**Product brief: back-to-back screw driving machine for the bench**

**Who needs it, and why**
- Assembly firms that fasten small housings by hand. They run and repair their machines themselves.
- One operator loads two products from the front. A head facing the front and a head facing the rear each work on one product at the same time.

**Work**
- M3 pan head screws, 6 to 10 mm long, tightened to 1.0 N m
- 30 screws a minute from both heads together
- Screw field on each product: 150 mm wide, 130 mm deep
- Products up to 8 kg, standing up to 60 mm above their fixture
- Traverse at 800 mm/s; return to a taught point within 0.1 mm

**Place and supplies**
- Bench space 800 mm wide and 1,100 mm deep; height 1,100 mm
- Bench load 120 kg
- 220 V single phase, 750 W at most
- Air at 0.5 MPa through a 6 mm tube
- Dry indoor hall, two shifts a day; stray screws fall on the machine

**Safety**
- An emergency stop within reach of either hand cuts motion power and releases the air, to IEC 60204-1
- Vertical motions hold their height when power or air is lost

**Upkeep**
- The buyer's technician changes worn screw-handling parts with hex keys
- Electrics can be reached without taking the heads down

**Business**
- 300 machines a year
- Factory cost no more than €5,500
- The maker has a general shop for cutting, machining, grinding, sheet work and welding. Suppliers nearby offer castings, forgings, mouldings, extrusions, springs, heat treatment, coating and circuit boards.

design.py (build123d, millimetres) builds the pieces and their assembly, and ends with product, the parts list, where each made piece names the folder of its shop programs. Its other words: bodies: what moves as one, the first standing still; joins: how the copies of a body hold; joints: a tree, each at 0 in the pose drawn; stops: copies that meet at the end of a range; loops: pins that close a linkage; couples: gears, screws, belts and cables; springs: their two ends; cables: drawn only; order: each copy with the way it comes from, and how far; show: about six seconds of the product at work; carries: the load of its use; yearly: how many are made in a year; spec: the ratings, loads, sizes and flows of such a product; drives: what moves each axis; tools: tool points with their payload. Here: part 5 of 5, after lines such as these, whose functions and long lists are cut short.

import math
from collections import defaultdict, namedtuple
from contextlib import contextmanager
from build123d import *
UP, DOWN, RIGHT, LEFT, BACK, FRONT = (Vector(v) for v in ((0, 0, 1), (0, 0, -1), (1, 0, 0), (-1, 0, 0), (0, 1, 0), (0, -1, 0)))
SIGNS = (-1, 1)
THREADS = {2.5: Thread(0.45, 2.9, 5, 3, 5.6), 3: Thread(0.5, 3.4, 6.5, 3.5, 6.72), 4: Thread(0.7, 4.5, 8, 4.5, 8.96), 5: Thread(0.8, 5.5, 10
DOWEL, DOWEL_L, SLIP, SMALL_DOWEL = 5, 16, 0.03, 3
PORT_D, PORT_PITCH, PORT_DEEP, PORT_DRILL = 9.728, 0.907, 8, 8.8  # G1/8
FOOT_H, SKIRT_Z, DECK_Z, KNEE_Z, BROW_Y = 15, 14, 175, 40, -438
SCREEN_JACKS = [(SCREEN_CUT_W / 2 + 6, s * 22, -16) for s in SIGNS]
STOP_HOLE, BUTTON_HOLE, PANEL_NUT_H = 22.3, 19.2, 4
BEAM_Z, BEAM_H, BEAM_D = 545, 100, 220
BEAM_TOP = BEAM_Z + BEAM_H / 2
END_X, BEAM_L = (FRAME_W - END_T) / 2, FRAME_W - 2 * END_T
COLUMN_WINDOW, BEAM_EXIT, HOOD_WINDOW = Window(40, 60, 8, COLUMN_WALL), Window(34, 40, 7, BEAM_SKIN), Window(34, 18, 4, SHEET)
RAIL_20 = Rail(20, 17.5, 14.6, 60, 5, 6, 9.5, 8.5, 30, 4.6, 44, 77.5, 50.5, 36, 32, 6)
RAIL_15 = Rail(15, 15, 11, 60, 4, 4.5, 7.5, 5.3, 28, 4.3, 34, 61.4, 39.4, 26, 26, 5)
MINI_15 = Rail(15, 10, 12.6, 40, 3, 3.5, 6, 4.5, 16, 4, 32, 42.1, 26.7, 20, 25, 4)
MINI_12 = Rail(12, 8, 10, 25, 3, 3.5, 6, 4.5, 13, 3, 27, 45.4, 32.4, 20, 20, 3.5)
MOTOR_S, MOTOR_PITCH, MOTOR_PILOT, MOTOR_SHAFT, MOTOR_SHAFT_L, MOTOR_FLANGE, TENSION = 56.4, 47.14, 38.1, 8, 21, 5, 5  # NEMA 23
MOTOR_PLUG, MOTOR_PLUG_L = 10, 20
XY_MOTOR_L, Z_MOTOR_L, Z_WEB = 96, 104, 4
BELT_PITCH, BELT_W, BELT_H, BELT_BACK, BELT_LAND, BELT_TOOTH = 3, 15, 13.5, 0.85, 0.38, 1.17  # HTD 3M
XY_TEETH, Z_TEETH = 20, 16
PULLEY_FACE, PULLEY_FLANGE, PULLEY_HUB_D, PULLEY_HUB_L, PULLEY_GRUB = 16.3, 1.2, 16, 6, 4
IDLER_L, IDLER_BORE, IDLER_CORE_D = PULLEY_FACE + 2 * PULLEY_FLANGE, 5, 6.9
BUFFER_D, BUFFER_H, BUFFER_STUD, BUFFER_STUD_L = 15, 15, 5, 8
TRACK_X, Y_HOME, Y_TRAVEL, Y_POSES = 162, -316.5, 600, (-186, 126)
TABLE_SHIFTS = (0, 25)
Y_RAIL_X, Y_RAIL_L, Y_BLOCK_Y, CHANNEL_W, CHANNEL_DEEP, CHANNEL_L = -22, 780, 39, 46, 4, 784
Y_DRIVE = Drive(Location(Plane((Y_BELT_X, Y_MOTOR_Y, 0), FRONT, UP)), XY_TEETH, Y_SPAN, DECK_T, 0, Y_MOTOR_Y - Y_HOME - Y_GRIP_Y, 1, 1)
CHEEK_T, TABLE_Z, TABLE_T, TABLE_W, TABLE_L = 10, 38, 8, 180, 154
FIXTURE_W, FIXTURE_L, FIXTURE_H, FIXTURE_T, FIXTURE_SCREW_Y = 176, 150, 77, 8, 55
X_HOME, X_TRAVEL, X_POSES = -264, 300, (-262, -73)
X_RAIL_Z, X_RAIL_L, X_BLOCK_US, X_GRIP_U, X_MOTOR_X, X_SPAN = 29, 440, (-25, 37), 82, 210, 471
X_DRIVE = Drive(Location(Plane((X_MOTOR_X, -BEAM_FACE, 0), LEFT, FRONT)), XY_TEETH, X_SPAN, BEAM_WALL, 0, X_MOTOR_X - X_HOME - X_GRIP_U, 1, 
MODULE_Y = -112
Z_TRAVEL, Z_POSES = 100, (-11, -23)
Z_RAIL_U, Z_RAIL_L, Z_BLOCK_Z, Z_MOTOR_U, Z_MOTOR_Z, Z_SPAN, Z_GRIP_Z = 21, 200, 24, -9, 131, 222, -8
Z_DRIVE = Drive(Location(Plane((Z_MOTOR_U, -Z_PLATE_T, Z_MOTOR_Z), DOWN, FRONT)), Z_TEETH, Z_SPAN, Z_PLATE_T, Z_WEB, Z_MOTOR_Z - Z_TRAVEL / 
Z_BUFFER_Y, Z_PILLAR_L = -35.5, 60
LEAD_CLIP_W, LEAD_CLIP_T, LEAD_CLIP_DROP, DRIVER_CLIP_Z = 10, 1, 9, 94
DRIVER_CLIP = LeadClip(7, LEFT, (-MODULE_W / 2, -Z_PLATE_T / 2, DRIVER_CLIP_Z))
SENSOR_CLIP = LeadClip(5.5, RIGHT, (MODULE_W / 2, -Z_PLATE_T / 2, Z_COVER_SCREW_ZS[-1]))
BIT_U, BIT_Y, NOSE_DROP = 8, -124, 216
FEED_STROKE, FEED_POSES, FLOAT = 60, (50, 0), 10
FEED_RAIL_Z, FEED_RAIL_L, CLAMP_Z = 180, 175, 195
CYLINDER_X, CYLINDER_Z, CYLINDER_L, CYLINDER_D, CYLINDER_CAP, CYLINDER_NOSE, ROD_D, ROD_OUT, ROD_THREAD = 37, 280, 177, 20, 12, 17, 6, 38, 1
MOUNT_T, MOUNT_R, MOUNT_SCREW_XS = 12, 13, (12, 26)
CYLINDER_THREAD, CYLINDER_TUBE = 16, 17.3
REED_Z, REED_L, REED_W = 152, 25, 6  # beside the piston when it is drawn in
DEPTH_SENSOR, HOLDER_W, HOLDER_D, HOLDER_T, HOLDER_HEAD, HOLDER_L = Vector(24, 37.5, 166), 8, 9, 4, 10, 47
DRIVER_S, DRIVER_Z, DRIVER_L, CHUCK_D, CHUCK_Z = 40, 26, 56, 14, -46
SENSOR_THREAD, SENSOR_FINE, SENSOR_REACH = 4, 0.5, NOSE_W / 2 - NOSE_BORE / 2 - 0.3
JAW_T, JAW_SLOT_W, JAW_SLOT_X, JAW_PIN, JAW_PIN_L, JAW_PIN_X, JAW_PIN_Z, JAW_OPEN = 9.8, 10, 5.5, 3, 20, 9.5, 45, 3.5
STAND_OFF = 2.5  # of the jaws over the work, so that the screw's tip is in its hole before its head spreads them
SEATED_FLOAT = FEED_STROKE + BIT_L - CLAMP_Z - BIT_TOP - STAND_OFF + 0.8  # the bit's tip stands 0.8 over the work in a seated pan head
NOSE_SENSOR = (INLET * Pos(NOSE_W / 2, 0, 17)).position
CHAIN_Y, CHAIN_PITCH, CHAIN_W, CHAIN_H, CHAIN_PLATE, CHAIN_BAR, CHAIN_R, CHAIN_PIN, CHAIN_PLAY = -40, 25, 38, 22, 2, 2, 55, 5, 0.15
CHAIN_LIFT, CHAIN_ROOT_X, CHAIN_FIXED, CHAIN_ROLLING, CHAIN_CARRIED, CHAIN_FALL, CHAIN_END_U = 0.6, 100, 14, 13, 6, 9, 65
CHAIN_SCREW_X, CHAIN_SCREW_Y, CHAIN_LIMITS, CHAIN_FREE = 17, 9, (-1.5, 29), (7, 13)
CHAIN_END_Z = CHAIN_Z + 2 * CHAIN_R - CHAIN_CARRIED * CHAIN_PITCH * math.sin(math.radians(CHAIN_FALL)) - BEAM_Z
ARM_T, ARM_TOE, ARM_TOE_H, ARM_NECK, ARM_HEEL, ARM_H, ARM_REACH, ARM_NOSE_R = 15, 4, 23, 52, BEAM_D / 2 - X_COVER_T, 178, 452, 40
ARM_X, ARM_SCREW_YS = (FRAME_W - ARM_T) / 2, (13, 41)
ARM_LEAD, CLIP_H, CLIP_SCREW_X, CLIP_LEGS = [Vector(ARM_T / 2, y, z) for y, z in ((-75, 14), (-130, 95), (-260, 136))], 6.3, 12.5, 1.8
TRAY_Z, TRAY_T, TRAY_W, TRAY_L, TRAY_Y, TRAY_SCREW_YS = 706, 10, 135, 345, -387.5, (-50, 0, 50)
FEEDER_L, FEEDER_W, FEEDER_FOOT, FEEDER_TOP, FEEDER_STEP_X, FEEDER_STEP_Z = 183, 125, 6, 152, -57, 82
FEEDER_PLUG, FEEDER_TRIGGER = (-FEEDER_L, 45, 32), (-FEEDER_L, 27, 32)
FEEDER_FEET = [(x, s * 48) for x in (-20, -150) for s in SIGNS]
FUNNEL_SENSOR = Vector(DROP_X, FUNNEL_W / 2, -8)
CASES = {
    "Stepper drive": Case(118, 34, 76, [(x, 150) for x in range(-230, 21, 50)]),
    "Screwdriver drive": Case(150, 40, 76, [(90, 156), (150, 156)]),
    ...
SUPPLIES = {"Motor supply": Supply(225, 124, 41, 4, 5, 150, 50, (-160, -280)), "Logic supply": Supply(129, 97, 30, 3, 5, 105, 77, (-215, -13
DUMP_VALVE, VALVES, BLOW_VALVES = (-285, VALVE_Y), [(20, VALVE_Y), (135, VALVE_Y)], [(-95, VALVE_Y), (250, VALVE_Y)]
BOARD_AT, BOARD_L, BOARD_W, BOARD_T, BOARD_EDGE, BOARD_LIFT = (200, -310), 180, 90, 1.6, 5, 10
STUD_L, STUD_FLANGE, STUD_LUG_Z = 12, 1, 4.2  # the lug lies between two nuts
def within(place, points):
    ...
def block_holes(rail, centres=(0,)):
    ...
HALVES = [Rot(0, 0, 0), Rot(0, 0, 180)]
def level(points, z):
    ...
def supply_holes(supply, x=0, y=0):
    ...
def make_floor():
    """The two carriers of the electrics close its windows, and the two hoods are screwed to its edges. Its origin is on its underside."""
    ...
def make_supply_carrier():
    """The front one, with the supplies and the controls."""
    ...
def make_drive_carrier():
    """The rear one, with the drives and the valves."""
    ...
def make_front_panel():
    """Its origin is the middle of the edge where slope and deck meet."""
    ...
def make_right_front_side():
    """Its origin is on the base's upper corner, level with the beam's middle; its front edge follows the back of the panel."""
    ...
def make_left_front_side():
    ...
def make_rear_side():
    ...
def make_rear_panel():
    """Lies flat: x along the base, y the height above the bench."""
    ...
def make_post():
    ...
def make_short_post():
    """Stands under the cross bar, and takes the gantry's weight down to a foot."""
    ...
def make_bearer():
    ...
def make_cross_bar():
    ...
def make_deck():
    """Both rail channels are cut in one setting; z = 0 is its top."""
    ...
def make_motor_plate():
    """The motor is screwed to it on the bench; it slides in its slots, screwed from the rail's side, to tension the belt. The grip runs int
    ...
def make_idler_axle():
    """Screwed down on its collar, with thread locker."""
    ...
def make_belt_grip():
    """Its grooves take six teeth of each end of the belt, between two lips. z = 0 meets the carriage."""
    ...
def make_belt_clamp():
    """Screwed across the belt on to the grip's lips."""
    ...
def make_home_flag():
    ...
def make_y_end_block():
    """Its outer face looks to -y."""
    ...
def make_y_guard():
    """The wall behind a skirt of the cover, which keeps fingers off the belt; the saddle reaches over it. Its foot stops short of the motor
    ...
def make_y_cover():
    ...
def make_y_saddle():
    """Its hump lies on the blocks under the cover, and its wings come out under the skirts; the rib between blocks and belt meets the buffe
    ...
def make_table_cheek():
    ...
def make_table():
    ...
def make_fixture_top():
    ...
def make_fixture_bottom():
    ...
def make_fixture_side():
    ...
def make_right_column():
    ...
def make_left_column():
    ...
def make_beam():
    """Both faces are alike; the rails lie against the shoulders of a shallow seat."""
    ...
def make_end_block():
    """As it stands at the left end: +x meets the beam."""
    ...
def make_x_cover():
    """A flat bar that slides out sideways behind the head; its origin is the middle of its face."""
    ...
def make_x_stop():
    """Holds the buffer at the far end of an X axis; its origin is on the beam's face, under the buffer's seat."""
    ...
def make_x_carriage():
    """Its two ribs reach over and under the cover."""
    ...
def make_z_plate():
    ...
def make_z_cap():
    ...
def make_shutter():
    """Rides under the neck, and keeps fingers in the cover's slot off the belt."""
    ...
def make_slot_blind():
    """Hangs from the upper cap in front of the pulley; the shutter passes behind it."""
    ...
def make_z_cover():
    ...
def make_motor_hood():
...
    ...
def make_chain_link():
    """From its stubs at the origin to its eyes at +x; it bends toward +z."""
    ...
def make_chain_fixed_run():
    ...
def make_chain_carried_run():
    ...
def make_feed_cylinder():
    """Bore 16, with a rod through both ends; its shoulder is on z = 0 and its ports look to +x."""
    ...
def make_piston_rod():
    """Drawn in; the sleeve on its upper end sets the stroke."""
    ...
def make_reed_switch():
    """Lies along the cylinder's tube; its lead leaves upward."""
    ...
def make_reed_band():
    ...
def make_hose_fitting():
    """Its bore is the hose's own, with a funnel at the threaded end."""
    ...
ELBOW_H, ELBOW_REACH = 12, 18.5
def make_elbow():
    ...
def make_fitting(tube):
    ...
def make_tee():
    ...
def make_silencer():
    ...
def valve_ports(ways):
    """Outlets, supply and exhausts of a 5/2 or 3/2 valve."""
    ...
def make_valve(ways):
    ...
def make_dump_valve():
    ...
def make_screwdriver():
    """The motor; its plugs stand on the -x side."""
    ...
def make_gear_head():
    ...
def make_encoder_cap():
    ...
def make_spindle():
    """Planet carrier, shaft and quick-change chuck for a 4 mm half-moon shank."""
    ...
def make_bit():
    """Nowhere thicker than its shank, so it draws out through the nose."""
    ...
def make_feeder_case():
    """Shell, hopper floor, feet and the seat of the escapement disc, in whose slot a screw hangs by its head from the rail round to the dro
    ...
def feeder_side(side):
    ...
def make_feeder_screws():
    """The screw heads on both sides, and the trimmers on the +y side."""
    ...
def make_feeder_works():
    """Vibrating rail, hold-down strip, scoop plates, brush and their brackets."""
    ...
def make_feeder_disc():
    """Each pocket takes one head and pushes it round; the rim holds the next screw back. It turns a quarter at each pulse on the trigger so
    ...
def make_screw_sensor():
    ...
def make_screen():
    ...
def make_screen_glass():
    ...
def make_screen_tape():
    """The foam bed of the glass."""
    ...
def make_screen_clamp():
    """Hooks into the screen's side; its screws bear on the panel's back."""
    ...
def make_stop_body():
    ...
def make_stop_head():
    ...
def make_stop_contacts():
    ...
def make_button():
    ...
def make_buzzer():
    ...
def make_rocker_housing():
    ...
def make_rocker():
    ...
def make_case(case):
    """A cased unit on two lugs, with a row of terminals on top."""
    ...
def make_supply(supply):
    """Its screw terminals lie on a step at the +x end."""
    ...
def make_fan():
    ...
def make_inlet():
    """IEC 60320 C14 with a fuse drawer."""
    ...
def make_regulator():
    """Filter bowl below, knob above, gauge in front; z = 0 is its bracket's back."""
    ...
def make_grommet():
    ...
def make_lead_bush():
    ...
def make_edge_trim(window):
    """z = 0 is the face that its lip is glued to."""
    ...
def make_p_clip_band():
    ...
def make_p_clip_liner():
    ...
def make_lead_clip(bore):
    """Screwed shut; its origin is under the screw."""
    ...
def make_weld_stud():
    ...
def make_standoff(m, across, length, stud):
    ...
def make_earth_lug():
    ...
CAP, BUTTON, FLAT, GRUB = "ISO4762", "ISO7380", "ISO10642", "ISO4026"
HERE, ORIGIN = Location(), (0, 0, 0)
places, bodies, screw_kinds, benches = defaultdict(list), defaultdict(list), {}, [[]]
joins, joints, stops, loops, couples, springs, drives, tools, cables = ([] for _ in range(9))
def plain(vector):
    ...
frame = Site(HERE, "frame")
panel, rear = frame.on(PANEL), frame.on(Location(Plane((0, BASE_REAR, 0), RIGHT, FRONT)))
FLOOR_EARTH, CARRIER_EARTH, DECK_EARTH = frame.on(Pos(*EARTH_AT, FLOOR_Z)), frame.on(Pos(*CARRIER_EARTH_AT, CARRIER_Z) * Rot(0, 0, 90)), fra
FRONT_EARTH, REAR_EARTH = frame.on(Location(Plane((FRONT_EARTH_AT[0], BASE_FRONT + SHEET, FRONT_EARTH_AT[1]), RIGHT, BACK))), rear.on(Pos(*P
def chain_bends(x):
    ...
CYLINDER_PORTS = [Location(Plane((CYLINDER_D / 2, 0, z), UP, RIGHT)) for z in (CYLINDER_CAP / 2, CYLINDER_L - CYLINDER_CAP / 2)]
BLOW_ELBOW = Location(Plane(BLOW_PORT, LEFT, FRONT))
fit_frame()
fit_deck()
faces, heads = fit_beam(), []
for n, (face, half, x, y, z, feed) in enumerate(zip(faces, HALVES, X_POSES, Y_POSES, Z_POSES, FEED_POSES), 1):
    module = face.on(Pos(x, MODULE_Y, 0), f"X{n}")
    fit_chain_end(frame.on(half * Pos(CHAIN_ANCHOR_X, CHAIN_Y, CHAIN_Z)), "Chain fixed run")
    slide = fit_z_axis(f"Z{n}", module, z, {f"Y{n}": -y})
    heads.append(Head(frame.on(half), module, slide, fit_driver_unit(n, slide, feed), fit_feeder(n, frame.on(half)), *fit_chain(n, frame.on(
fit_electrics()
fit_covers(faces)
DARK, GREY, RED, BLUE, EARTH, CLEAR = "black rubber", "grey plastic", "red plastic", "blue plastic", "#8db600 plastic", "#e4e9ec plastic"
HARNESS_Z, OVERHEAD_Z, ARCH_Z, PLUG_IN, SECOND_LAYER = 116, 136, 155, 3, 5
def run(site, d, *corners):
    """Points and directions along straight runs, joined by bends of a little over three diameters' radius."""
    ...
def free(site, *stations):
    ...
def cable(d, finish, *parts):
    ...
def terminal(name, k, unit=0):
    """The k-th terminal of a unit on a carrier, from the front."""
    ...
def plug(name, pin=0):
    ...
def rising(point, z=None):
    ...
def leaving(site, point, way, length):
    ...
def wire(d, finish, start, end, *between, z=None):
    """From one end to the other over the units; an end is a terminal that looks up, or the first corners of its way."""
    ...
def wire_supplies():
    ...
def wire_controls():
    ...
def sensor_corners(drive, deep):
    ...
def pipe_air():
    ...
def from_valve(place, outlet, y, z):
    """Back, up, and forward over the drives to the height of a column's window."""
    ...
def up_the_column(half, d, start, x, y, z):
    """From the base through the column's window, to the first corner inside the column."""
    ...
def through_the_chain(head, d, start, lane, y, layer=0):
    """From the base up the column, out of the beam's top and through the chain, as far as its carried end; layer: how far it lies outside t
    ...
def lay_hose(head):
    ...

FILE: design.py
def wire_head(n, head):
    half, module, slide, s = head.half, head.module, head.slide, SIGNS[n - 1]
    chain_y, z = CHAIN_Y - MODULE_Y, CHAIN_END_Z

    def from_terminal(point, lane):
        first = rising(point, ARCH_Z) if point.Y > 0 else rising(point)
        return [*first, (point.X, -s * lane, 68)] if point.Y > 0 else [*first, (s * 200, -90, first[1].Z), (s * 200, -s * lane, 68)]

    def from_chain(d, y, *corners):
        return run(module, d, (CHAIN_END_U + 8, chain_y + y, corners[0][2]), *corners)

    def through_clip(clip, up=0):
        eye = Vector(clip.screw) + clip.way * (LEAD_CLIP_T + clip.bore / 2) + UP * (up - LEAD_CLIP_DROP)
        return eye + BACK * 30, eye + FRONT * LEAD_CLIP_W

    z_drive, x_drive = ((1, 0), (3, 4))[n - 1]
    y = 11.2
    cable(7, DARK, through_the_chain(head, 7, from_terminal(terminal("Stepper drive", 0, z_drive), 13), 13, y), from_chain(7, y, (Z_MOTOR_U + MOTOR_S / 2 + MOTOR_PLUG, chain_y + y, z)))
    for finish, side, end in ((RED, LEFT, terminal("Safety relay", 4)), (BLUE, RIGHT, plug(f"head {n}", 3))):  # the brake
        wire(1.6, finish, terminal("Stepper drive", 1, z_drive) + side * 2.3, end, z=119)
    y = 6.2
    sensor = within(Z_DRIVE.seat, sensor_corners(Z_DRIVE, 40))
    cable(2.5, GREY, through_the_chain(head, 2.5, from_terminal(plug(f"head {n}", -1), 7.5), 7.5, y), from_chain(2.5, y, (34, chain_y + y, z), (34, chain_y + y, sensor[-1].Z), *reversed(sensor)))
    y = 0.4
    socket = Vector(-DRIVER_S / 2 - 10, -3, DRIVER_Z + 17)
    cable(7, DARK, through_the_chain(head, 7, from_terminal(terminal("Screwdriver drive", 0, n - 1), 2), 2, y), from_chain(7, y, (26, chain_y + y, z), (26, chain_y + y, DRIVER_CLIP_Z - LEAD_CLIP_DROP), *through_clip(DRIVER_CLIP)),
          free(module, ((-48, -115, 190), (0, -1, 0.2)), ((-44, -165, 160), (0, 0.1, -1))), free(head.driver, (socket + Vector(-24, 0, 24), DOWN), (socket, RIGHT)))
    y = -4.8
    tip = NOSE_SENSOR + RIGHT * 13
    cable(3, CLEAR, through_the_chain(head, 3, from_terminal(plug(f"head {n}"), -3.5), -3.5, y), from_chain(3, y, (46, chain_y + y, z), (46, chain_y + y, z + 24), *through_clip(SENSOR_CLIP, -1.25)),
          free(module, ((100, -70, z + 8), (0.3, -1, -0.3))),
          free(slide, ((62, -19, 298), (-0.6, -0.4, -0.7)), ((30, -38, 235), (-0.2, -0.1, -1)), ((29, -32, 147), (0.2, 0.2, -1)), ((46, -19, 95), DOWN), (tip + Vector(10, 0, 2), (-1, 0.2, -0.4)), (tip, LEFT)))
    reed, depth, high = Vector(CYLINDER_X, (CYLINDER_TUBE + REED_W) / 2, CYLINDER_Z + REED_Z + REED_L / 2), DEPTH_SENSOR + RIGHT * 13, z + SECOND_LAYER
    y = -8.4
    cable(2.5, GREY, through_the_chain(head, 2.5, from_terminal(plug(f"head {n}", 1), -12), -12, y, SECOND_LAYER),
          from_chain(2.5, y, (63, chain_y + y, high), (63, chain_y + y, z + 30), (85, 15, z + 35), (98, -35, z + 30)), free(slide, (reed + (12, 30, 34), (-0.4, -0.9, 0.2)), (reed + UP * 16, DOWN), (reed, DOWN)))
    y = -4.8
    cable(2.5, GREY, through_the_chain(head, 2.5, from_terminal(plug(f"head {n}", 2), -7.5), -7.5, y, SECOND_LAYER),
          from_chain(2.5, y, (50, chain_y + y, high), (50, chain_y + y, z + 30), *through_clip(SENSOR_CLIP, 1.5)), free(module, ((94, -72, z + 20), (0.3, -1, -0.3))),
          free(slide, ((72, 20, 298), (-0.3, 0, -1)), ((62, 34, 215), DOWN), (depth + (10, 0, 3), (-1, 0, -0.5)), (depth, LEFT)))
    for outlet, port, lane, y, crest in zip(valve_ports(5)[0], CYLINDER_PORTS, (-7.5, -12), (-8.4, -12.6), (45, 50)):
        start = from_valve(VALVES[n - 1], outlet, -s * lane, 68)
        elbow = slide.on(Pos(CYLINDER_X, 0, CYLINDER_Z) * port)
        cable(4, CLEAR, through_the_chain(head, 4, start, lane, y), from_chain(4, y, (55, chain_y + y, z), (55, chain_y + y, z + 28), (75, 10, z + crest), (95, -30, z + crest)),
              free(elbow, ((ELBOW_REACH + 32, -20, ELBOW_H + 22), (0, 0.6, -1)), ((ELBOW_REACH, 0, ELBOW_H), LEFT), ((ELBOW_REACH - 14, 0, ELBOW_H), LEFT)))

    # The X motor at this end of the beam is the other head's.
    inner, motor = -END_X + 6, frame.on(Pos(0, 0, BEAM_Z) * HALVES[2 - n] * X_DRIVE.seat)
    lead = leaving(motor, (-MOTOR_PLUG_L / 2, 0, -XY_MOTOR_L - MOTOR_PLUG / 2), LEFT, 46)
    wire(7, DARK, up_the_column(half, 7, from_terminal(terminal("Stepper drive", 0, x_drive), 12), inner, 12, 92), lead, half.point((inner, 12, lead[0].Z)))
    sensor = within(half.at * Pos(0, 0, BEAM_Z) * X_DRIVE.seat, sensor_corners(X_DRIVE, 13))
    wire(2.5, GREY, up_the_column(half, 2.5, from_terminal(plug(f"X{n}"), -12), inner, -12, 92), sensor, half.point((inner, -12, BEAM_Z - 25)), half.point((-290, -12, BEAM_Z - 25)), half.point((-270, -49, BEAM_Z - 2)))

    # The feeder's supply, its trigger, the funnel's sensor lead and the blow tube follow the arm in one bundle.
    def from_socket(at):
        return [Vector(at) + step for step in ((-10, 0, 0), (-24, 0, 0), (-55, 0, -30))] + [(-FEEDER_L - 120, at[1] / 3 + 40, 2)]

    def under_tray(*corners):
        return [*corners, (-FEEDER_L - 100, 55, corners[0].Z), (-FEEDER_L - 130, 90, corners[0].Z)]

    sensor, elbow = FUNNEL_SENSOR + (0, 13, -TRAY_T), Pos(0, 0, -TRAY_T) * BLOW_ELBOW
    for d, finish, start, lane, (across, out), ends in (
        (3, DARK, from_terminal(terminal("Feeder supply", n - 1), 2), 2, (-2.4, 0), from_socket(FEEDER_PLUG)),
        (3, DARK, from_terminal(plug(f"release {n}"), -8), -8, (0, 2.4), from_socket(FEEDER_TRIGGER)),
        (3, DARK, from_terminal(plug(f"feeder {n}"), -4), -4, (0, -2.4), under_tray(sensor, sensor + BACK * 20)),
        (4, CLEAR, from_valve(BLOW_VALVES[n - 1], valve_ports(3)[0][0], -s * 6, 92), 6, (2, 0), under_tray(*within(elbow, [(ELBOW_REACH - 14, 0, ELBOW_H), (80, 0, ELBOW_H)]))),
    ):
        x = ARM_T / 2 - ARM_X + CLIP_H + across
        climb = [(inner, lane, BEAM_Z - 30), (-296, lane, BEAM_Z), (-296, lane - 16, BEAM_Z + 30), (-296, lane - 16, BEAM_TOP + 16), (x, lane - 22, BEAM_TOP + 34), *((x, p.Y + 0.6 * out, BEAM_TOP + p.Z + 0.8 * out) for p in ARM_LEAD)]
        wire(d, finish, up_the_column(half, d, start, inner, lane, 92), within(head.tray.at, ends), *within(half.at, climb))


wire_supplies()
wire_controls()
pipe_air()
for n, head in enumerate(heads, 1):
    wire_head(n, head)
    lay_hose(head)


# ---- The pieces: material and finish of those that are made; name, finish, material, grams and threads of those that are bought
ALUMINIUM, PROFILE, STEEL_SHEET, PHENOLIC = "aluminium 6061-T6", "aluminium 6063-T6", "steel DC01", "phenolic laminate"
WHITE, SILVER, BLACK, ORANGE = "#eef1f3 paint", "aluminium", "black plastic", "#e2501a plastic"
MADE = {
    ("aluminium 5052-H32", WHITE): ["Y cover", "Front panel", "Left front side", "Right front side", "Rear side", "Rear panel"],
    ("mild steel S235", "blackened steel"): ["Motor plate"],
    (STEEL_SHEET, "blackened steel"): ["Shutter", "Slot blind", "Belt clamp"],
    ("aluminium 5052-H32", SILVER): ["Y guard"],
    (STEEL_SHEET, WHITE): ["Z cover", "Motor hood", "Chain shelf"],
    (PROFILE, WHITE): ["Left column", "Right column", "Beam", "X cover"],
    (ALUMINIUM, WHITE): ["Floor", "Deck", "End block", "Z cap", "Feeder tray", "Gusset"],
    (ALUMINIUM, SILVER): ["Supply carrier", "Drive carrier", "Post", "Short post", "Bearer", "Cross bar", "Belt grip", "Y end block", "Y saddle", "Table cheek", "Table", "X carriage", "X stop", "Z plate", "Z carriage", "Z neck",
                          "Slide plate", "Sensor holder", "Cylinder mount", "Driver plate", "Driver clamp", "Clamp cap", "Nose bracket", "Feeder arm"],
    (ALUMINIUM, "black paint"): ["Funnel block"],
    (PHENOLIC, ORANGE): ["Fixture bottom", "Fixture side", "Fixture top"],
    ("alloy steel 42CrMo4", "blackened steel"): ["Idler axle"],
    ("stainless steel 304", "stainless steel"): ["Home flag", "Drop pipe", "Jaw spring"],
    ("spring steel", "steel"): ["Float spring"],
    ("brass C360", "brass"): ["Spring post"],
    ("steel C45", "blackened steel"): ["Nose"],
    ("tool steel O1", "steel"): ["Jaw"],
    ("FR4", "green plastic"): ["Interface board"],
}


def thread(male, d, pitch, start, way, length):
    return {"male": male, "d": d, "pitch": pitch, "from": plain(start), "to": plain(Vector(start) + way * length)}


def taps(points, way, m, depth):
    return [thread(False, m, THREADS[m].pitch, p, -way, depth) for p in points]


def part(name, finish, material, grams, threads=(), **words):
    return {"bought": name, "finish": finish, "material": material, "grams": grams, **({"threads": list(threads)} if threads else {}), **words}


def guide(kind, name, rail, length, grams_a_mm, block_grams):
    return {f"{kind} rail": part(name, "steel", "steel", round(length * grams_a_mm)), f"{kind} block": part(name, "steel", "steel", block_grams, taps(block_holes(rail), UP, rail.screw, rail.deep))}


def stepper(size, name, grams, teeth):
    out, z = grub_seats(teeth)
    grubs = [t for way in (RIGHT, BACK) for t in taps([way * out + UP * z], way, PULLEY_GRUB, out - MOTOR_SHAFT / 2)]
    return {f"{size} motor": part(name, "black paint", "steel", grams), f"{size} rotor": part(name, "steel", "steel", 230),
            f"{size} pulley": part(f"timing pulley HTD 3M, {teeth} teeth, {BELT_W} mm belt, bore {MOTOR_SHAFT}", SILVER, "aluminium", teeth - 6, grubs)}


def valve(name, ways, grams):
    outlets, supply, exhausts = valve_ports(ways)
    return part(name, SILVER, "aluminium", grams, [thread(False, PORT_D, PORT_PITCH, p, way, PORT_DEEP) for ports, way in ((outlets, FRONT), (supply + exhausts, BACK)) for p in ports])


def supply(name, text, grams):
    return {name: part(text, SILVER, "aluminium", grams, taps(level(supply_holes(SUPPLIES[name]), 0), DOWN, SUPPLIES[name].thread, SUPPLIES[name].deep))}


SCREEN, STOP, ROCKER = "touch screen HMI 7 inch, 24 V, cut-out 192 x 138", "emergency stop button 22 mm, 40 mm domed head, turn to release, 2 NC, 24 V", "lit rocker switch, upright, cut-out 28.5 x 22, 2-pole, 16 A, 250 V"
SCREWDRIVER, CYLINDER = "servo screwdriver spindle 48 V 100 W, 40 mm, encoder, planetary gearbox 4:1, quick-change chuck", "round air cylinder 16 x 125, through rod with adjustable stroke, magnetic piston, 104 N at 6 bar"
FEEDER_UNIT, CHAIN = "automatic screw feeder for M3, drop type: rail, pocket disc and its motor, 15 V 1 A, 24 V trigger input", "cable drag chain 18 x 30, R55, pitch 25, with strain-relief end brackets"
P_CLIP, IDLER = "P-clip 8 mm, band 12 wide, rubber-lined steel, M5", f"toothed idler pulley HTD 3M, {XY_TEETH} teeth, {BELT_W} mm belt, on two ball bearings, bore {IDLER_BORE}"
PROXIMITY = part("inductive proximity sensor M4 x 0.5, flush, 1.5 mm, 24 V, NPN, with lock nut", "stainless steel", "stainless steel", 3, [thread(True, SENSOR_THREAD, SENSOR_FINE, ORIGIN, DOWN, SENSOR_REACH)])
G_MALE = [thread(True, PORT_D, PORT_PITCH, ORIGIN, DOWN, 6)]
BOUGHT = {
    **{name: {"bought": f"{standard} M{m}x{length}"} for name, (standard, m, length) in screw_kinds.items()},
    **{f"Nut M{m}": {"bought": f"ISO4032 M{m}"} for m in (3, 4)},
    **{f"Dowel {size}": {"bought": f"ISO2338 {size}"} for size in ("3x16", "4x40", "5x16", "5x35", "6x14")},
    "Thin nut M6": {"bought": "ISO4035 M6"},
    "Lock nut M5": {"bought": "ISO7040 M5"},
    "Washer M5": {"bought": "ISO7089 M5"},
    "E-clip": {"bought": "DIN6799 4"},
    "Serrated washer": part("serrated lock washer M4, DIN 6798 A", "zinc steel", "steel", 0.1),
    "Jaw pin": part("hardened dowel pin 3 m6 x 20, steel, ISO 8734", "steel", "steel", 1.1),
    "Idler": part(IDLER, SILVER, "aluminium", 12), "Idler core": part(IDLER, "steel", "steel", 3),
    "Foot": part("rubber foot with stud 30 x 15, M8 x 20, 40 kg", "black rubber", "rubber", 28, [thread(True, 8, 1.25, ORIGIN, UP, 20)]),
    "Buffer": part("solid polyurethane stop buffer 15 x 15, 85 Shore A, on a steel backing, stud M5 x 8, 4 J at 6 mm, 1.8 kN", "black rubber", "rubber", 6, [thread(True, BUFFER_STUD, 0.8, ORIGIN, DOWN, BUFFER_STUD_L)]),
    "Buffer pillar": part("male-female hexagon standoff M5 x 60, stud 8, steel", "zinc steel", "steel", 26, [thread(True, 5, 0.8, ORIGIN, DOWN, BUFFER_STUD_L), *taps([UP * Z_PILLAR_L], UP, 5, BUFFER_STUD_L + 1)]),
    **guide("Y", f"profile rail and carriage 20, standard, {Y_RAIL_L} long, 17.8 kN", RAIL_20, Y_RAIL_L, 2.21, 300),
    **guide("X", f"profile rail and carriage 15, standard, {X_RAIL_L} long, 11.4 kN", RAIL_15, X_RAIL_L, 1.45, 180),
    **guide("Z", f"profile rail and carriage miniature 15, standard, {Z_RAIL_L} long, 4.61 kN", MINI_15, Z_RAIL_L, 1.06, 59),
    **guide("Feed", f"profile rail and carriage miniature 12, long, {FEED_RAIL_L} long, 3.72 kN", MINI_12, FEED_RAIL_L, 0.65, 54),
    **stepper("XY", "NEMA stepper motor 23, 56 x 76, D shaft 8 x 21, 1.9 N m, 4 A, closed loop with 1000-line encoder", 950, XY_TEETH),
    **stepper("Z", "NEMA stepper motor 23, 56 x 56, D shaft 8 x 21, 1.2 N m, 3 A, closed loop with encoder and 24 V brake", 920, Z_TEETH),
    **{f"{kind} belt": part(f"timing belt round-tooth 3 mm, steel cord, {BELT_W} wide, {belt_length(drive):.0f} long", "black rubber", "rubber", round(belt_length(drive) * 0.04), flexible=True)
       for kind, drive in (("X", X_DRIVE), ("Y", Y_DRIVE), ("Z", Z_DRIVE))},
    "Home sensor": part("slotted photoelectric sensor, 24 V, NPN", BLACK, "PC", 4),
    "Chain fixed run": part(CHAIN, BLACK, "PA6", 130), "Chain link": part(CHAIN, BLACK, "PA6", 9), "Chain carried run": part(CHAIN, BLACK, "PA6", 60),
    "Feed cylinder": part(CYLINDER, "stainless steel", "stainless steel", 110, [thread(True, CYLINDER_THREAD, 1.5, ORIGIN, DOWN, CYLINDER_NOSE), *taps([port.position for port in CYLINDER_PORTS], RIGHT, 5, 5)]),
    "Piston rod": part(CYLINDER, "chrome", "steel", 130, [thread(True, ROD_D, 1, (0, 0, -ROD_OUT), UP, ROD_THREAD)]),
    "Cylinder nut": part("cylinder nose nut M16 x 1.5, 22 across flats", "zinc steel", "steel", 9, [thread(False, CYLINDER_THREAD, 1.5, ORIGIN, UP, CYLINDER_NOSE - MOUNT_T)]),
    "Elbow": part("push-in elbow M5, 4 mm tube, swivelling, 10 bar", "light grey plastic", "brass", 5, [thread(True, 5, 0.8, ORIGIN, DOWN, 4)]),
    **{f"Fitting {tube}": part(f"push-in pneumatic fitting G1/8, {tube} mm tube, straight, 10 bar", "nickel", "brass", 9, G_MALE) for tube in (4, 6)},
    "Tee": part("push-in branch tee G1/8, 6 mm tube, swivelling, 10 bar", BLACK, "PA6", 11, G_MALE),
    "Silencer": part("sintered pneumatic silencer with adjustable exhaust throttle G1/8", "bronze", "bronze", 7, G_MALE),
    "Feed valve": valve("pneumatic solenoid valve 5/2, G1/8, 24 V DC", 5, 121),
    "Blow valve": valve("pneumatic solenoid valve 3/2, G1/8, 24 V DC", 3, 110),
    "Dump valve": valve("pneumatic soft-start and dump solenoid valve 3/2, G1/8, 24 V DC, with pressure switch", 3, 190),
    "Reed switch": part("cylinder reed switch 24 V", BLACK, "PA6", 6),
    "Reed band": part("band clip for a reed switch on a cylinder of bore 16", "stainless steel", "stainless steel", 2, flexible=True),
    "Filter regulator": part("filter regulator with gauge and bracket, push-in ports, 0.05 to 0.85 MPa", "dark grey paint", "aluminium", 290),
    "Grommet": part("rubber grommet for a 12 mm hole, bore 6", "black rubber", "rubber", 1),
    "Lead bush": part("push-in cable bush for a 5.5 mm hole, bore 2.8", "black rubber", "rubber", 0.2),
    **{f"{name} trim": part(f"rubber edge trim for a {window.wall:g} mm wall, cut to length", "black rubber", "rubber", 2) for name, window in (("Column", COLUMN_WINDOW), ("Beam", BEAM_EXIT), ("Hood", HOOD_WINDOW))},
    "P-clip": part(P_CLIP, "zinc steel", "steel", 4), "P-clip liner": part(P_CLIP, "black rubber", "rubber", 1),
    **{f"{name} lead clip": part(f"nylon P-clip {clip.bore:g} mm, band {LEAD_CLIP_W} wide, M3", "white plastic", "PA6", 0.5) for name, clip in (("Driver", DRIVER_CLIP), ("Sensor", SENSOR_CLIP))},
    "Hose fitting": part("push-in pneumatic fitting G1/8, 8 mm tube, straight, full bore, 10 bar", "nickel", "brass", 12, G_MALE),
    "Screwdriver motor": part(SCREWDRIVER, "black paint", "steel", 340), "Gear head": part(SCREWDRIVER, "steel", "steel", 170),
    "Encoder cap": part(SCREWDRIVER, SILVER, "aluminium", 15), "Spindle": part(SCREWDRIVER, "steel", "steel", 70),
    "Bit": part("screwdriver bit PH1, 4 mm half-moon shank, 120 long", "steel", "steel", 11),
    "Feeder case": part(FEEDER_UNIT, "#c9cdd0 paint", "steel", 1700, taps(level(FEEDER_FEET, 0), DOWN, 4, 9)),
    "Feeder front side": part(FEEDER_UNIT, "black paint", "steel", 270), "Feeder back side": part(FEEDER_UNIT, "black paint", "steel", 270),
    "Feeder trim": part(FEEDER_UNIT, "nickel", "steel", 4), "Feeder works": part(FEEDER_UNIT, "stainless steel", "stainless steel", 600), "Feeder disc": part(FEEDER_UNIT, "stainless steel", "stainless steel", 70),
    "Screw sensor": PROXIMITY, "Depth sensor": PROXIMITY,
    "Touch screen": part(SCREEN, BLACK, "ABS", 520), "Screen glass": part(SCREEN, "#141d36 plastic", "glass", 45), "Screen tape": part(SCREEN, "black rubber", "foam", 1),
    "Screen clamp": part(SCREEN, "zinc steel", "steel", 22, taps(SCREEN_JACKS, DOWN, 4, 4)),
    "Stop button": part(STOP, "yellow plastic", "PA6", 14, [thread(True, 22, 1.5, ORIGIN, DOWN, 12)]), "Stop head": part(STOP, "#e0141e plastic", "PC", 14), "Stop contacts": part(STOP, BLACK, "PA6", 30),
    "Push button": part("panel push button 19 mm, momentary, flush, 2 NO, 5 A", "#5b6166 paint", "stainless steel", 16, [thread(True, 19, 1, ORIGIN, DOWN, 16)]),
    "Buzzer": part("signal lamp 22 mm, LED, 24 V AC/DC, red, with buzzer, screw terminals", "#6b0f1c plastic", "PC", 20, [thread(True, 22, 1.5, ORIGIN, DOWN, 27)]),
    "Button nut": part("panel nut M19 x 1", "nickel", "brass", 4, [thread(False, 19, 1, ORIGIN, UP, PANEL_NUT_H)]),
    "Ring nut": part("panel nut M22 x 1.5", BLACK, "PA6", 2, [thread(False, 22, 1.5, ORIGIN, UP, PANEL_NUT_H)]),
    "Rocker switch": part(ROCKER, BLACK, "PA6", 10), "Rocker": part(ROCKER, "#d3121c plastic", "PC", 2),
    "Stepper drive": part("closed-loop stepper motor driver 24 to 70 V, 5 A", "black paint", "aluminium", 280),
    "Screwdriver drive": part("servo motor driver 24 to 70 V, 8 A peak, with torque control", "black paint", "aluminium", 420),
    "Motion card": part("motion controller, 6 step and direction axes, RS-232, 24 V", "dark grey paint", "steel", 450),
    "Safety relay": part("safety relay, 2 channels, monitored manual reset with feedback loop, 3 NO and 1 NC, 24 V DC", "yellow plastic", "PA6", 190),
    "Contactor": part("contactor 2-pole, 250 V 25 A, with NC mirror contact, 24 V DC coil", "light grey plastic", "PA6", 330),
    "Mains filter": part("mains filter 250 V, 10 A", "nickel", "steel", 170),
    "Terminal strip": part("fused terminal strip, 60 V 25 A, 9 ways with T5 A fuses", BLACK, "PA6", 160),
    "Brake chopper": part("brake chopper with resistor, clamps at 54 V, 50 W", "black paint", "aluminium", 200),
    "Earth bar": part("earth terminal bar, 8 push-in ways", "brass", "brass", 60),
    **supply("Motor supply", "enclosed power supply 48 V 600 W, 12.5 A, 225 x 124 x 41", 950),
    **supply("Logic supply", "enclosed power supply 24 V 108 W, 4.5 A, 129 x 97 x 30", 340),
    **supply("Feeder supply", "enclosed power supply 15 V 36 W, 2.4 A, 78 x 51 x 28", 150),
    "Fan": part("axial fan 92 x 92 x 25, 7 blades, 24 V 3 W", BLACK, "PBT-GF30", 95),
    "Mains inlet": part("IEC appliance inlet C14, 10 A, with fuse T6.3 A, screwed, 6.3 mm tabs", BLACK, "PA6", 16),
    "Standoff": part("male-female hexagon standoff M3 x 10, stud 6, brass", "brass", "brass", 2, [thread(True, 3, 0.5, ORIGIN, DOWN, 6), *taps([(0, 0, BOARD_LIFT)], UP, 3, 7)]),
    "Weld stud": part("capacitor-discharge weld stud M4 x 12, aluminium", SILVER, "aluminium", 0.4, [thread(True, 4, 0.7, UP * STUD_FLANGE, UP, STUD_L - STUD_FLANGE)]),
    "Earth lug": part("ring terminal M4, 1.5 mm2", "tin", "copper", 1),
}


def at_work():
    """The tables run in; each head takes a screw, drives it and moves to the next; the tables run out."""
    show, now = [], list(X_POSES)

    def both(name, values, poses=(0, 0)):
        return {name.format(n): value - pose for n, (value, pose) in enumerate(zip(values, poses), 1)}

    def travel(xs, ys, seconds, before):
        count = max(math.ceil(abs(b - a) / CHAIN_PITCH) for a, b in zip(now, xs))
        for k in range(1, count + 1):
            stations = [a + (b - a) * k / count for a, b in zip(now, xs)]
            move = both("X{}", stations, X_POSES) | both("Y{}", [a + (b - a) * k / count for a, b in zip(before, ys)], Y_POSES)
            for n, (x, pose) in enumerate(zip(stations, X_POSES), 1):
                move |= {f"chain {n}.{j}": round(b - a, 3) for j, (a, b) in enumerate(zip(chain_bends(pose), chain_bends(x)), 1) if j not in CHAIN_FREE}
            show.append({"move": move, "seconds": round(seconds / count, 3), "steady": True})
        now[:] = xs

    top, down, line = Z_TRAVEL / 2, DECK_Z + TABLE_Z + TABLE_T + FIXTURE_H + STAND_OFF + NOSE_DROP - BEAM_Z, -MODULE_Y - BIT_Y
    clear = both("Z{}", (top, top), Z_POSES) | both("feed {}", (0, 0), FEED_POSES) | both("float {}", (0, 0)) | {jaw: 0 for jaw in JAWS}
    show.append({"move": clear | both("feeder {}", (90, 90)), "seconds": 0.4})
    ys = Y_POSES
    for k, (dx, dy) in enumerate(((-55, -45), (55, 45)), 1):
        x = dx - TRACK_X - BIT_U
        before, ys = ys, (dy - line - TABLE_SHIFTS[0], line - dy - TABLE_SHIFTS[1])
        travel((x, x), ys, 0.7, before)
        show.append({"move": both("Z{}", (down, down), Z_POSES), "seconds": 0.3})
        home = both("feed {}", (FEED_STROKE, FEED_STROKE), FEED_POSES) | both("float {}", (SEATED_FLOAT, SEATED_FLOAT))
        show.append({"move": home | both("spindle {}", (1800 * k, 1800 * k)) | {jaw: JAW_OPEN for jaw in JAWS}, "seconds": 0.6})
        show.append({"move": clear | both("feeder {}", (90 + 90 * k, 90 + 90 * k)), "seconds": 0.4})
    travel((X_HOME + 10, X_HOME + 10), (Y_HOME + 10, Y_HOME + 10), 1.3, ys)
    return show


JAWS = [joint["name"] for joint in joints if joint["name"].startswith("jaw")]


def copies(name, piece):
    return [at * piece for at in places[name]]


if __name__ == "__main__":
    assembly = Compound(children=[
        *copies("Floor", make_floor()),  # Floor
        *copies("Stepper drive", make_case(CASES["Stepper drive"])),  # Stepper drive
        *copies("Screwdriver drive", make_case(CASES["Screwdriver drive"])),  # Screwdriver drive
        *copies("Motion card", make_case(CASES["Motion card"])),  # Motion card
        *copies("Safety relay", make_case(CASES["Safety relay"])),  # Safety relay
        *copies("Contactor", make_case(CASES["Contactor"])),  # Contactor
        *copies("Mains filter", make_case(CASES["Mains filter"])),  # Mains filter
        *copies("Terminal strip", make_case(CASES["Terminal strip"])),  # Terminal strip
        *copies("Supply carrier", make_supply_carrier()),  # Supply carrier
        *copies("Drive carrier", make_drive_carrier()),  # Drive carrier
        *copies("Earth bar", make_case(CASES["Earth bar"])),  # Earth bar
        *copies("Brake chopper", make_case(CASES["Brake chopper"])),  # Brake chopper
        *copies("Motor supply", make_supply(SUPPLIES["Motor supply"])),  # Motor supply
        *copies("Logic supply", make_supply(SUPPLIES["Logic supply"])),  # Logic supply
        *copies("Feeder supply", make_supply(SUPPLIES["Feeder supply"])),  # Feeder supply
        *copies("Feed valve", make_valve(5)),  # Feed valve
        *copies("Fitting 4", make_fitting(4)),  # Fitting 4
        *copies("Silencer", make_silencer()),  # Silencer
        *copies("Tee", make_tee()),  # Tee
        *copies("Fitting 6", make_fitting(6)),  # Fitting 6
        *copies("Blow valve", make_valve(3)),  # Blow valve
        *copies("Dump valve", make_dump_valve()),  # Dump valve
        *copies("Standoff", make_standoff(3, 5.5, BOARD_LIFT, 6)),  # Standoff
        *copies("Interface board", make_interface_board()),  # Interface board
        *copies("Earth lug", make_earth_lug()),  # Earth lug
        *copies("Serrated washer", make_serrated_washer()),  # Serrated washer
        *copies("Post", make_post()),  # Post
        *copies("Short post", make_short_post()),  # Short post
        *copies("Foot", make_foot(30, 26, FOOT_H, 8, 20)),  # Foot
        *copies("Right column", make_right_column()),  # Right column
        *copies("Column trim", make_edge_trim(COLUMN_WINDOW)),  # Column trim
        *copies("Left column", make_left_column()),  # Left column
        *copies("Cross bar", make_cross_bar()),  # Cross bar
        *copies("Bearer", make_bearer()),  # Bearer
        *copies("Deck", make_deck()),  # Deck
        *copies("Y block", make_rail_block(RAIL_20)),  # Y block
        *copies("Y rail", make_rail(RAIL_20, Y_RAIL_L)),  # Y rail
        *copies("XY motor", make_stepper(XY_MOTOR_L, False)),  # XY motor
        *copies("XY rotor", make_stepper_rotor()),  # XY rotor
        *copies("XY pulley", make_pulley(XY_TEETH)),  # XY pulley
        *copies("Motor plate", make_motor_plate()),  # Motor plate
        *copies("Lock nut M5", make_lock_nut(5)),  # Lock nut M5
        *copies("Idler axle", make_idler_axle()),  # Idler axle
        *copies("Idler", make_idler()),  # Idler
        *copies("Idler core", make_idler_core()),  # Idler core
        *copies("E-clip", make_e_clip()),  # E-clip
        *copies("Lead bush", make_lead_bush()),  # Lead bush
        *copies("Home sensor", make_home_sensor()),  # Home sensor
        *copies("Y belt", make_belt(Y_DRIVE)),  # Y belt
        *copies("Belt grip", make_belt_grip()),  # Belt grip
        *copies("Belt clamp", make_belt_clamp()),  # Belt clamp
        *copies("Home flag", make_home_flag()),  # Home flag
        *copies("Buffer", make_buffer()),  # Buffer
        *copies("Y guard", make_y_guard()),  # Y guard
        *copies("Y saddle", make_y_saddle()),  # Y saddle
        *copies("Y end block", make_y_end_block()),  # Y end block
        *copies("Y cover", make_y_cover()),  # Y cover
        *copies("Dowel 5x35", make_dowel(5, 35)),  # Dowel 5x35
        *copies("Table cheek", make_table_cheek()),  # Table cheek
        *copies("Table", make_table()),  # Table
        *copies("Dowel 6x14", make_dowel(6, 14)),  # Dowel 6x14
        *copies("Fixture bottom", make_fixture_bottom()),  # Fixture bottom
        *copies("Fixture side", make_fixture_side()),  # Fixture side
        *copies("Fixture top", make_fixture_top()),  # Fixture top
        *copies("Beam", make_beam()),  # Beam
        *copies("X block", make_rail_block(RAIL_15)),  # X block
        *copies("X rail", make_rail(RAIL_15, X_RAIL_L)),  # X rail
        *copies("X belt", make_belt(X_DRIVE)),  # X belt
        *copies("Beam trim", make_edge_trim(BEAM_EXIT)),  # Beam trim
        *copies("X stop", make_x_stop()),  # X stop
        *copies("X carriage", make_x_carriage()),  # X carriage
        *copies("Dowel 5x16", make_dowel(5, 16)),  # Dowel 5x16
        *copies("End block", make_end_block()),  # End block
        *copies("Chain fixed run", make_chain_fixed_run()),  # Chain fixed run
        *copies("Z plate", make_z_plate()),  # Z plate
        *copies("Z cap", make_z_cap()),  # Z cap
        *copies("Buffer pillar", make_standoff(BUFFER_STUD, 8, Z_PILLAR_L, BUFFER_STUD_L)),  # Buffer pillar
        *copies("Z block", make_rail_block(MINI_15)),  # Z block
        *copies("Z rail", make_rail(MINI_15, Z_RAIL_L)),  # Z rail
        *copies("Z motor", make_stepper(Z_MOTOR_L, True)),  # Z motor
        *copies("Z rotor", make_stepper_rotor()),  # Z rotor
        *copies("Z pulley", make_pulley(Z_TEETH)),  # Z pulley
        *copies("Z belt", make_belt(Z_DRIVE)),  # Z belt
        *copies("Z carriage", make_z_carriage()),  # Z carriage
        *copies("Dowel 4x40", make_dowel(4, 40)),  # Dowel 4x40
        *copies("Shutter", make_shutter()),  # Shutter
        *copies("Slot blind", make_slot_blind()),  # Slot blind
        *copies("Z cover", make_z_cover()),  # Z cover
        *copies("Driver lead clip", make_lead_clip(DRIVER_CLIP.bore)),  # Driver lead clip
        *copies("Sensor lead clip", make_lead_clip(SENSOR_CLIP.bore)),  # Sensor lead clip
        *copies("Motor hood", make_motor_hood()),  # Motor hood
        *copies("Hood trim", make_edge_trim(HOOD_WINDOW)),  # Hood trim
        *copies("Chain shelf", make_chain_shelf()),  # Chain shelf
        *copies("Nut M3", make_nut(3)),  # Nut M3
        *copies("Z neck", make_z_neck()),  # Z neck
        *copies("Slide plate", make_slide_plate()),  # Slide plate
        *copies("Feed block", make_rail_block(MINI_12)),  # Feed block
        *copies("Feed rail", make_rail(MINI_12, FEED_RAIL_L)),  # Feed rail
        *copies("Cylinder mount", make_cylinder_mount()),  # Cylinder mount
        *copies("Nose bracket", make_nose_bracket()),  # Nose bracket
        *copies("Nose", make_nose()),  # Nose
        *copies("Hose fitting", make_hose_fitting()),  # Hose fitting
        *copies("Jaw spring", make_jaw_spring()),  # Jaw spring
        *copies("Jaw", make_jaw()),  # Jaw
        *copies("Jaw pin", make_dowel(JAW_PIN, JAW_PIN_L)),  # Jaw pin

        *copies("Dowel 3x16", make_dowel(SMALL_DOWEL, DOWEL_L)),  # Dowel 3x16
        *copies("Screw sensor", make_screw_sensor()),  # Screw sensor
        *copies("Sensor holder", make_sensor_holder()),  # Sensor holder
        *copies("Depth sensor", make_screw_sensor()),  # Depth sensor
        *copies("Driver clamp", make_driver_clamp()),  # Driver clamp
        *copies("Driver plate", make_driver_plate()),  # Driver plate
        *copies("Float spring", make_float_spring()),  # Float spring
        *copies("Spring post", make_spring_post()),  # Spring post
        *copies("Washer M5", make_washer()),  # Washer M5
        *copies("Screwdriver motor", make_screwdriver()),  # Screwdriver motor
        *copies("Gear head", make_gear_head()),  # Gear head
        *copies("Encoder cap", make_encoder_cap()),  # Encoder cap
        *copies("Spindle", make_spindle()),  # Spindle
        *copies("Bit", make_bit()),  # Bit
        *copies("Clamp cap", make_clamp_cap()),  # Clamp cap
        *copies("Thin nut M6", make_nut(6)),  # Thin nut M6
        *copies("Cylinder nut", make_nut(CYLINDER_THREAD, 22, CYLINDER_NOSE - MOUNT_T)),  # Cylinder nut
        *copies("Feed cylinder", make_feed_cylinder()),  # Feed cylinder
        *copies("Piston rod", make_piston_rod()),  # Piston rod
        *copies("Elbow", make_elbow()),  # Elbow
        *copies("Reed switch", make_reed_switch()),  # Reed switch
        *copies("Reed band", make_reed_band()),  # Reed band
        *copies("Feeder arm", make_feeder_arm()),  # Feeder arm
        *copies("P-clip", make_p_clip_band()),  # P-clip
        *copies("P-clip liner", make_p_clip_liner()),  # P-clip liner
        *copies("Feeder tray", make_feeder_tray()),  # Feeder tray
        *copies("Gusset", make_gusset()),  # Gusset
        *copies("Feeder case", make_feeder_case()),  # Feeder case
        *copies("Feeder front side", feeder_side(-1)),  # Feeder front side
        *copies("Feeder back side", feeder_side(1)),  # Feeder back side
        *copies("Feeder trim", make_feeder_screws()),  # Feeder trim
        *copies("Feeder works", make_feeder_works()),  # Feeder works
        *copies("Feeder disc", make_feeder_disc()),  # Feeder disc
        *copies("Drop pipe", make_drop_pipe()),  # Drop pipe
        *copies("Funnel block", make_funnel_block()),  # Funnel block
        *copies("Chain link", make_chain_link()),  # Chain link
        *copies("Chain carried run", make_chain_carried_run()),  # Chain carried run
        *copies("Front panel", make_front_panel()),  # Front panel
        *copies("Left front side", make_left_front_side()),  # Left front side
        *copies("Right front side", make_right_front_side()),  # Right front side
        *copies("Weld stud", make_weld_stud()),  # Weld stud
        *copies("Nut M4", make_nut(4)),  # Nut M4
        *copies("Touch screen", make_screen()),  # Touch screen
        *copies("Screen tape", make_screen_tape()),  # Screen tape
        *copies("Screen glass", make_screen_glass()),  # Screen glass
        *copies("Screen clamp", make_screen_clamp()),  # Screen clamp
        *copies("Push button", make_button()),  # Push button
        *copies("Button nut", make_nut(19, 22, PANEL_NUT_H)),  # Button nut
        *copies("Buzzer", make_buzzer()),  # Buzzer
        *copies("Ring nut", make_nut(22, 27, PANEL_NUT_H)),  # Ring nut
        *copies("Stop button", make_stop_body()),  # Stop button
        *copies("Stop head", make_stop_head()),  # Stop head
        *copies("Stop contacts", make_stop_contacts()),  # Stop contacts
        *copies("Rocker switch", make_rocker_housing()),  # Rocker switch
        *copies("Rocker", make_rocker()),  # Rocker
        *copies("Rear panel", make_rear_panel()),  # Rear panel
        *copies("Rear side", make_rear_side()),  # Rear side
        *copies("Fan", make_fan()),  # Fan
        *copies("Mains inlet", make_inlet()),  # Mains inlet
        *copies("Filter regulator", make_regulator()),  # Filter regulator
        *copies("Grommet", make_grommet()),  # Grommet
        *copies("X cover", make_x_cover()),  # X cover
        *copies("Countersunk screw M3x10", make_screw(FLAT, 3, 10)),  # Countersunk screw M3x10
        *copies("Countersunk screw M3x12", make_screw(FLAT, 3, 12)),  # Countersunk screw M3x12
        *copies("Countersunk screw M3x16", make_screw(FLAT, 3, 16)),  # Countersunk screw M3x16
        *copies("Countersunk screw M4x10", make_screw(FLAT, 4, 10)),  # Countersunk screw M4x10
        *copies("Countersunk screw M4x16", make_screw(FLAT, 4, 16)),  # Countersunk screw M4x16
        *copies("Countersunk screw M5x10", make_screw(FLAT, 5, 10)),  # Countersunk screw M5x10
        *copies("Countersunk screw M5x16", make_screw(FLAT, 5, 16)),  # Countersunk screw M5x16
        *copies("Countersunk screw M5x20", make_screw(FLAT, 5, 20)),  # Countersunk screw M5x20
        *copies("Countersunk screw M5x40", make_screw(FLAT, 5, 40)),  # Countersunk screw M5x40
        *copies("Countersunk screw M5x45", make_screw(FLAT, 5, 45)),  # Countersunk screw M5x45
        *copies("Countersunk screw M6x30", make_screw(FLAT, 6, 30)),  # Countersunk screw M6x30
        *copies("Countersunk screw M6x50", make_screw(FLAT, 6, 50)),  # Countersunk screw M6x50
        *copies("Set screw M4x4", make_screw(GRUB, 4, 4)),  # Set screw M4x4
        *copies("Cap screw M2.5x8", make_screw(CAP, 2.5, 8)),  # Cap screw M2.5x8
        *copies("Cap screw M3x8", make_screw(CAP, 3, 8)),  # Cap screw M3x8
        *copies("Cap screw M3x10", make_screw(CAP, 3, 10)),  # Cap screw M3x10
        *copies("Cap screw M3x12", make_screw(CAP, 3, 12)),  # Cap screw M3x12
        *copies("Cap screw M3x16", make_screw(CAP, 3, 16)),  # Cap screw M3x16
        *copies("Cap screw M3x25", make_screw(CAP, 3, 25)),  # Cap screw M3x25
        *copies("Cap screw M4x10", make_screw(CAP, 4, 10)),  # Cap screw M4x10
        *copies("Cap screw M4x16", make_screw(CAP, 4, 16)),  # Cap screw M4x16
        *copies("Cap screw M4x20", make_screw(CAP, 4, 20)),  # Cap screw M4x20
        *copies("Cap screw M4x25", make_screw(CAP, 4, 25)),  # Cap screw M4x25
        *copies("Cap screw M5x16", make_screw(CAP, 5, 16)),  # Cap screw M5x16
        *copies("Cap screw M5x20", make_screw(CAP, 5, 20)),  # Cap screw M5x20
        *copies("Cap screw M5x30", make_screw(CAP, 5, 30)),  # Cap screw M5x30
        *copies("Cap screw M5x40", make_screw(CAP, 5, 40)),  # Cap screw M5x40
        *copies("Cap screw M6x16", make_screw(CAP, 6, 16)),  # Cap screw M6x16
        *copies("Cap screw M6x25", make_screw(CAP, 6, 25)),  # Cap screw M6x25
        *copies("Cap screw M6x30", make_screw(CAP, 6, 30)),  # Cap screw M6x30
        *copies("Cap screw M8x20", make_screw(CAP, 8, 20)),  # Cap screw M8x20
        *copies("Cap screw M8x100", make_screw(CAP, 8, 100)),  # Cap screw M8x100
        *copies("Button screw M3x6", make_screw(BUTTON, 3, 6)),  # Button screw M3x6
        *copies("Button screw M3x8", make_screw(BUTTON, 3, 8)),  # Button screw M3x8
        *copies("Button screw M4x6", make_screw(BUTTON, 4, 6)),  # Button screw M4x6
        *copies("Button screw M4x8", make_screw(BUTTON, 4, 8)),  # Button screw M4x8
        *copies("Button screw M4x10", make_screw(BUTTON, 4, 10)),  # Button screw M4x10
        *copies("Button screw M4x12", make_screw(BUTTON, 4, 12)),  # Button screw M4x12
        *copies("Button screw M4x16", make_screw(BUTTON, 4, 16)),  # Button screw M4x16
        *copies("Button screw M4x30", make_screw(BUTTON, 4, 30)),  # Button screw M4x30
        *copies("Button screw M5x10", make_screw(BUTTON, 5, 10)),  # Button screw M5x10
        *copies("Button screw M5x16", make_screw(BUTTON, 5, 16)),  # Button screw M5x16
        *copies("Button screw M5x20", make_screw(BUTTON, 5, 20)),  # Button screw M5x20
    ])

product = {
    "name": "Back-to-back drop-feed screw driving robot",
    "yearly": 300,
    "pieces": {name: {"folder": name.lower().replace(" ", "_"), "material": material, "finish": finish} for (material, finish), names in MADE.items() for name in names} | BOUGHT,
    "bodies": dict(bodies),
    "joins": joins,
    "joints": joints,
    "stops": stops,
    "loops": loops,
    "couples": couples,
    "springs": springs,
    "drives": drives,
    "tools": tools,
    # Mains, 220 V, fused at 6.3 A: inlet, rocker and filter; from there the logic supply, and through the contactor the motor supply and the feeder supply, each by a three-core lead.
    #   The inlet's earth goes to the earth bar on the bare drive carrier; floor, deck, supply carrier and both hoods each have a lead, a lug and a serrated washer of their own.
    # 48 V 12.5 A, motor supply: fused terminal strip, brake chopper, six stepper drives and two screwdriver drives, each by its own pair; each drive has a control lead from the motion card.
    #   Their 5 A and 8 A are peaks in the windings; from the rail, four axes at speed and two screwdrivers take about 480 W. The chopper burns the 12 J that four axes return when they stop.
    #   Y motors and encoders: under the deck. X: up the columns into the beam. Z motors with encoder and brake, and screwdrivers with encoder: up the columns and through the chains.
    # 24 V 4.5 A, logic supply: motion card, touch screen, safety relay and interface board. The board takes six home sensors, four screw sensors, two reed switches (bit drawn in),
    #   two depth sensors (screw home), the pressure switch and six buttons. It switches two feed valves, two blow valves, the two feeders' triggers, two buzzers
    #   and the return of two Z brakes (their cores leave the motor lead at the drive); the fan runs all the time.
    #   With the bit drawn in, one pulse on a trigger drops one screw; the funnel's sensor starts the blow, and the nose's sensor ends it. X and Y move only with the bit drawn in and the air on.
    #   Both stop buttons lie in series in the safety relay's two loops. The relay drops the contactor, which cuts the axes, the screwdrivers and the feeders; the brakes' 24 V, so that they hold;
    #   and the dump valve, which vents the air. Its fourth contact tells the motion card. It closes again only on a reset button, and only if the contactor's mirror contact shows it open.
    # 15 V 2.4 A, feeder supply: both feeders, up the columns and along the arms.
    # Air, 0.5 MPa: filter regulator and soft-start dump valve; two feed valves with exhaust throttles, and two tubes through each chain to the cylinder; two blow valves, and a tube along each arm to the funnel.
    "cables": cables,
    "order": benches[0],
    "show": at_work(),
    "carries": [{"on": [f"Fixture top-{n}"], "newtons": 80 + 85} for n in (1, 2)],  # the payload and the cylinder's thrust
    "spec": {"grams": 89300, "volts": 220, "watts": 750},
}
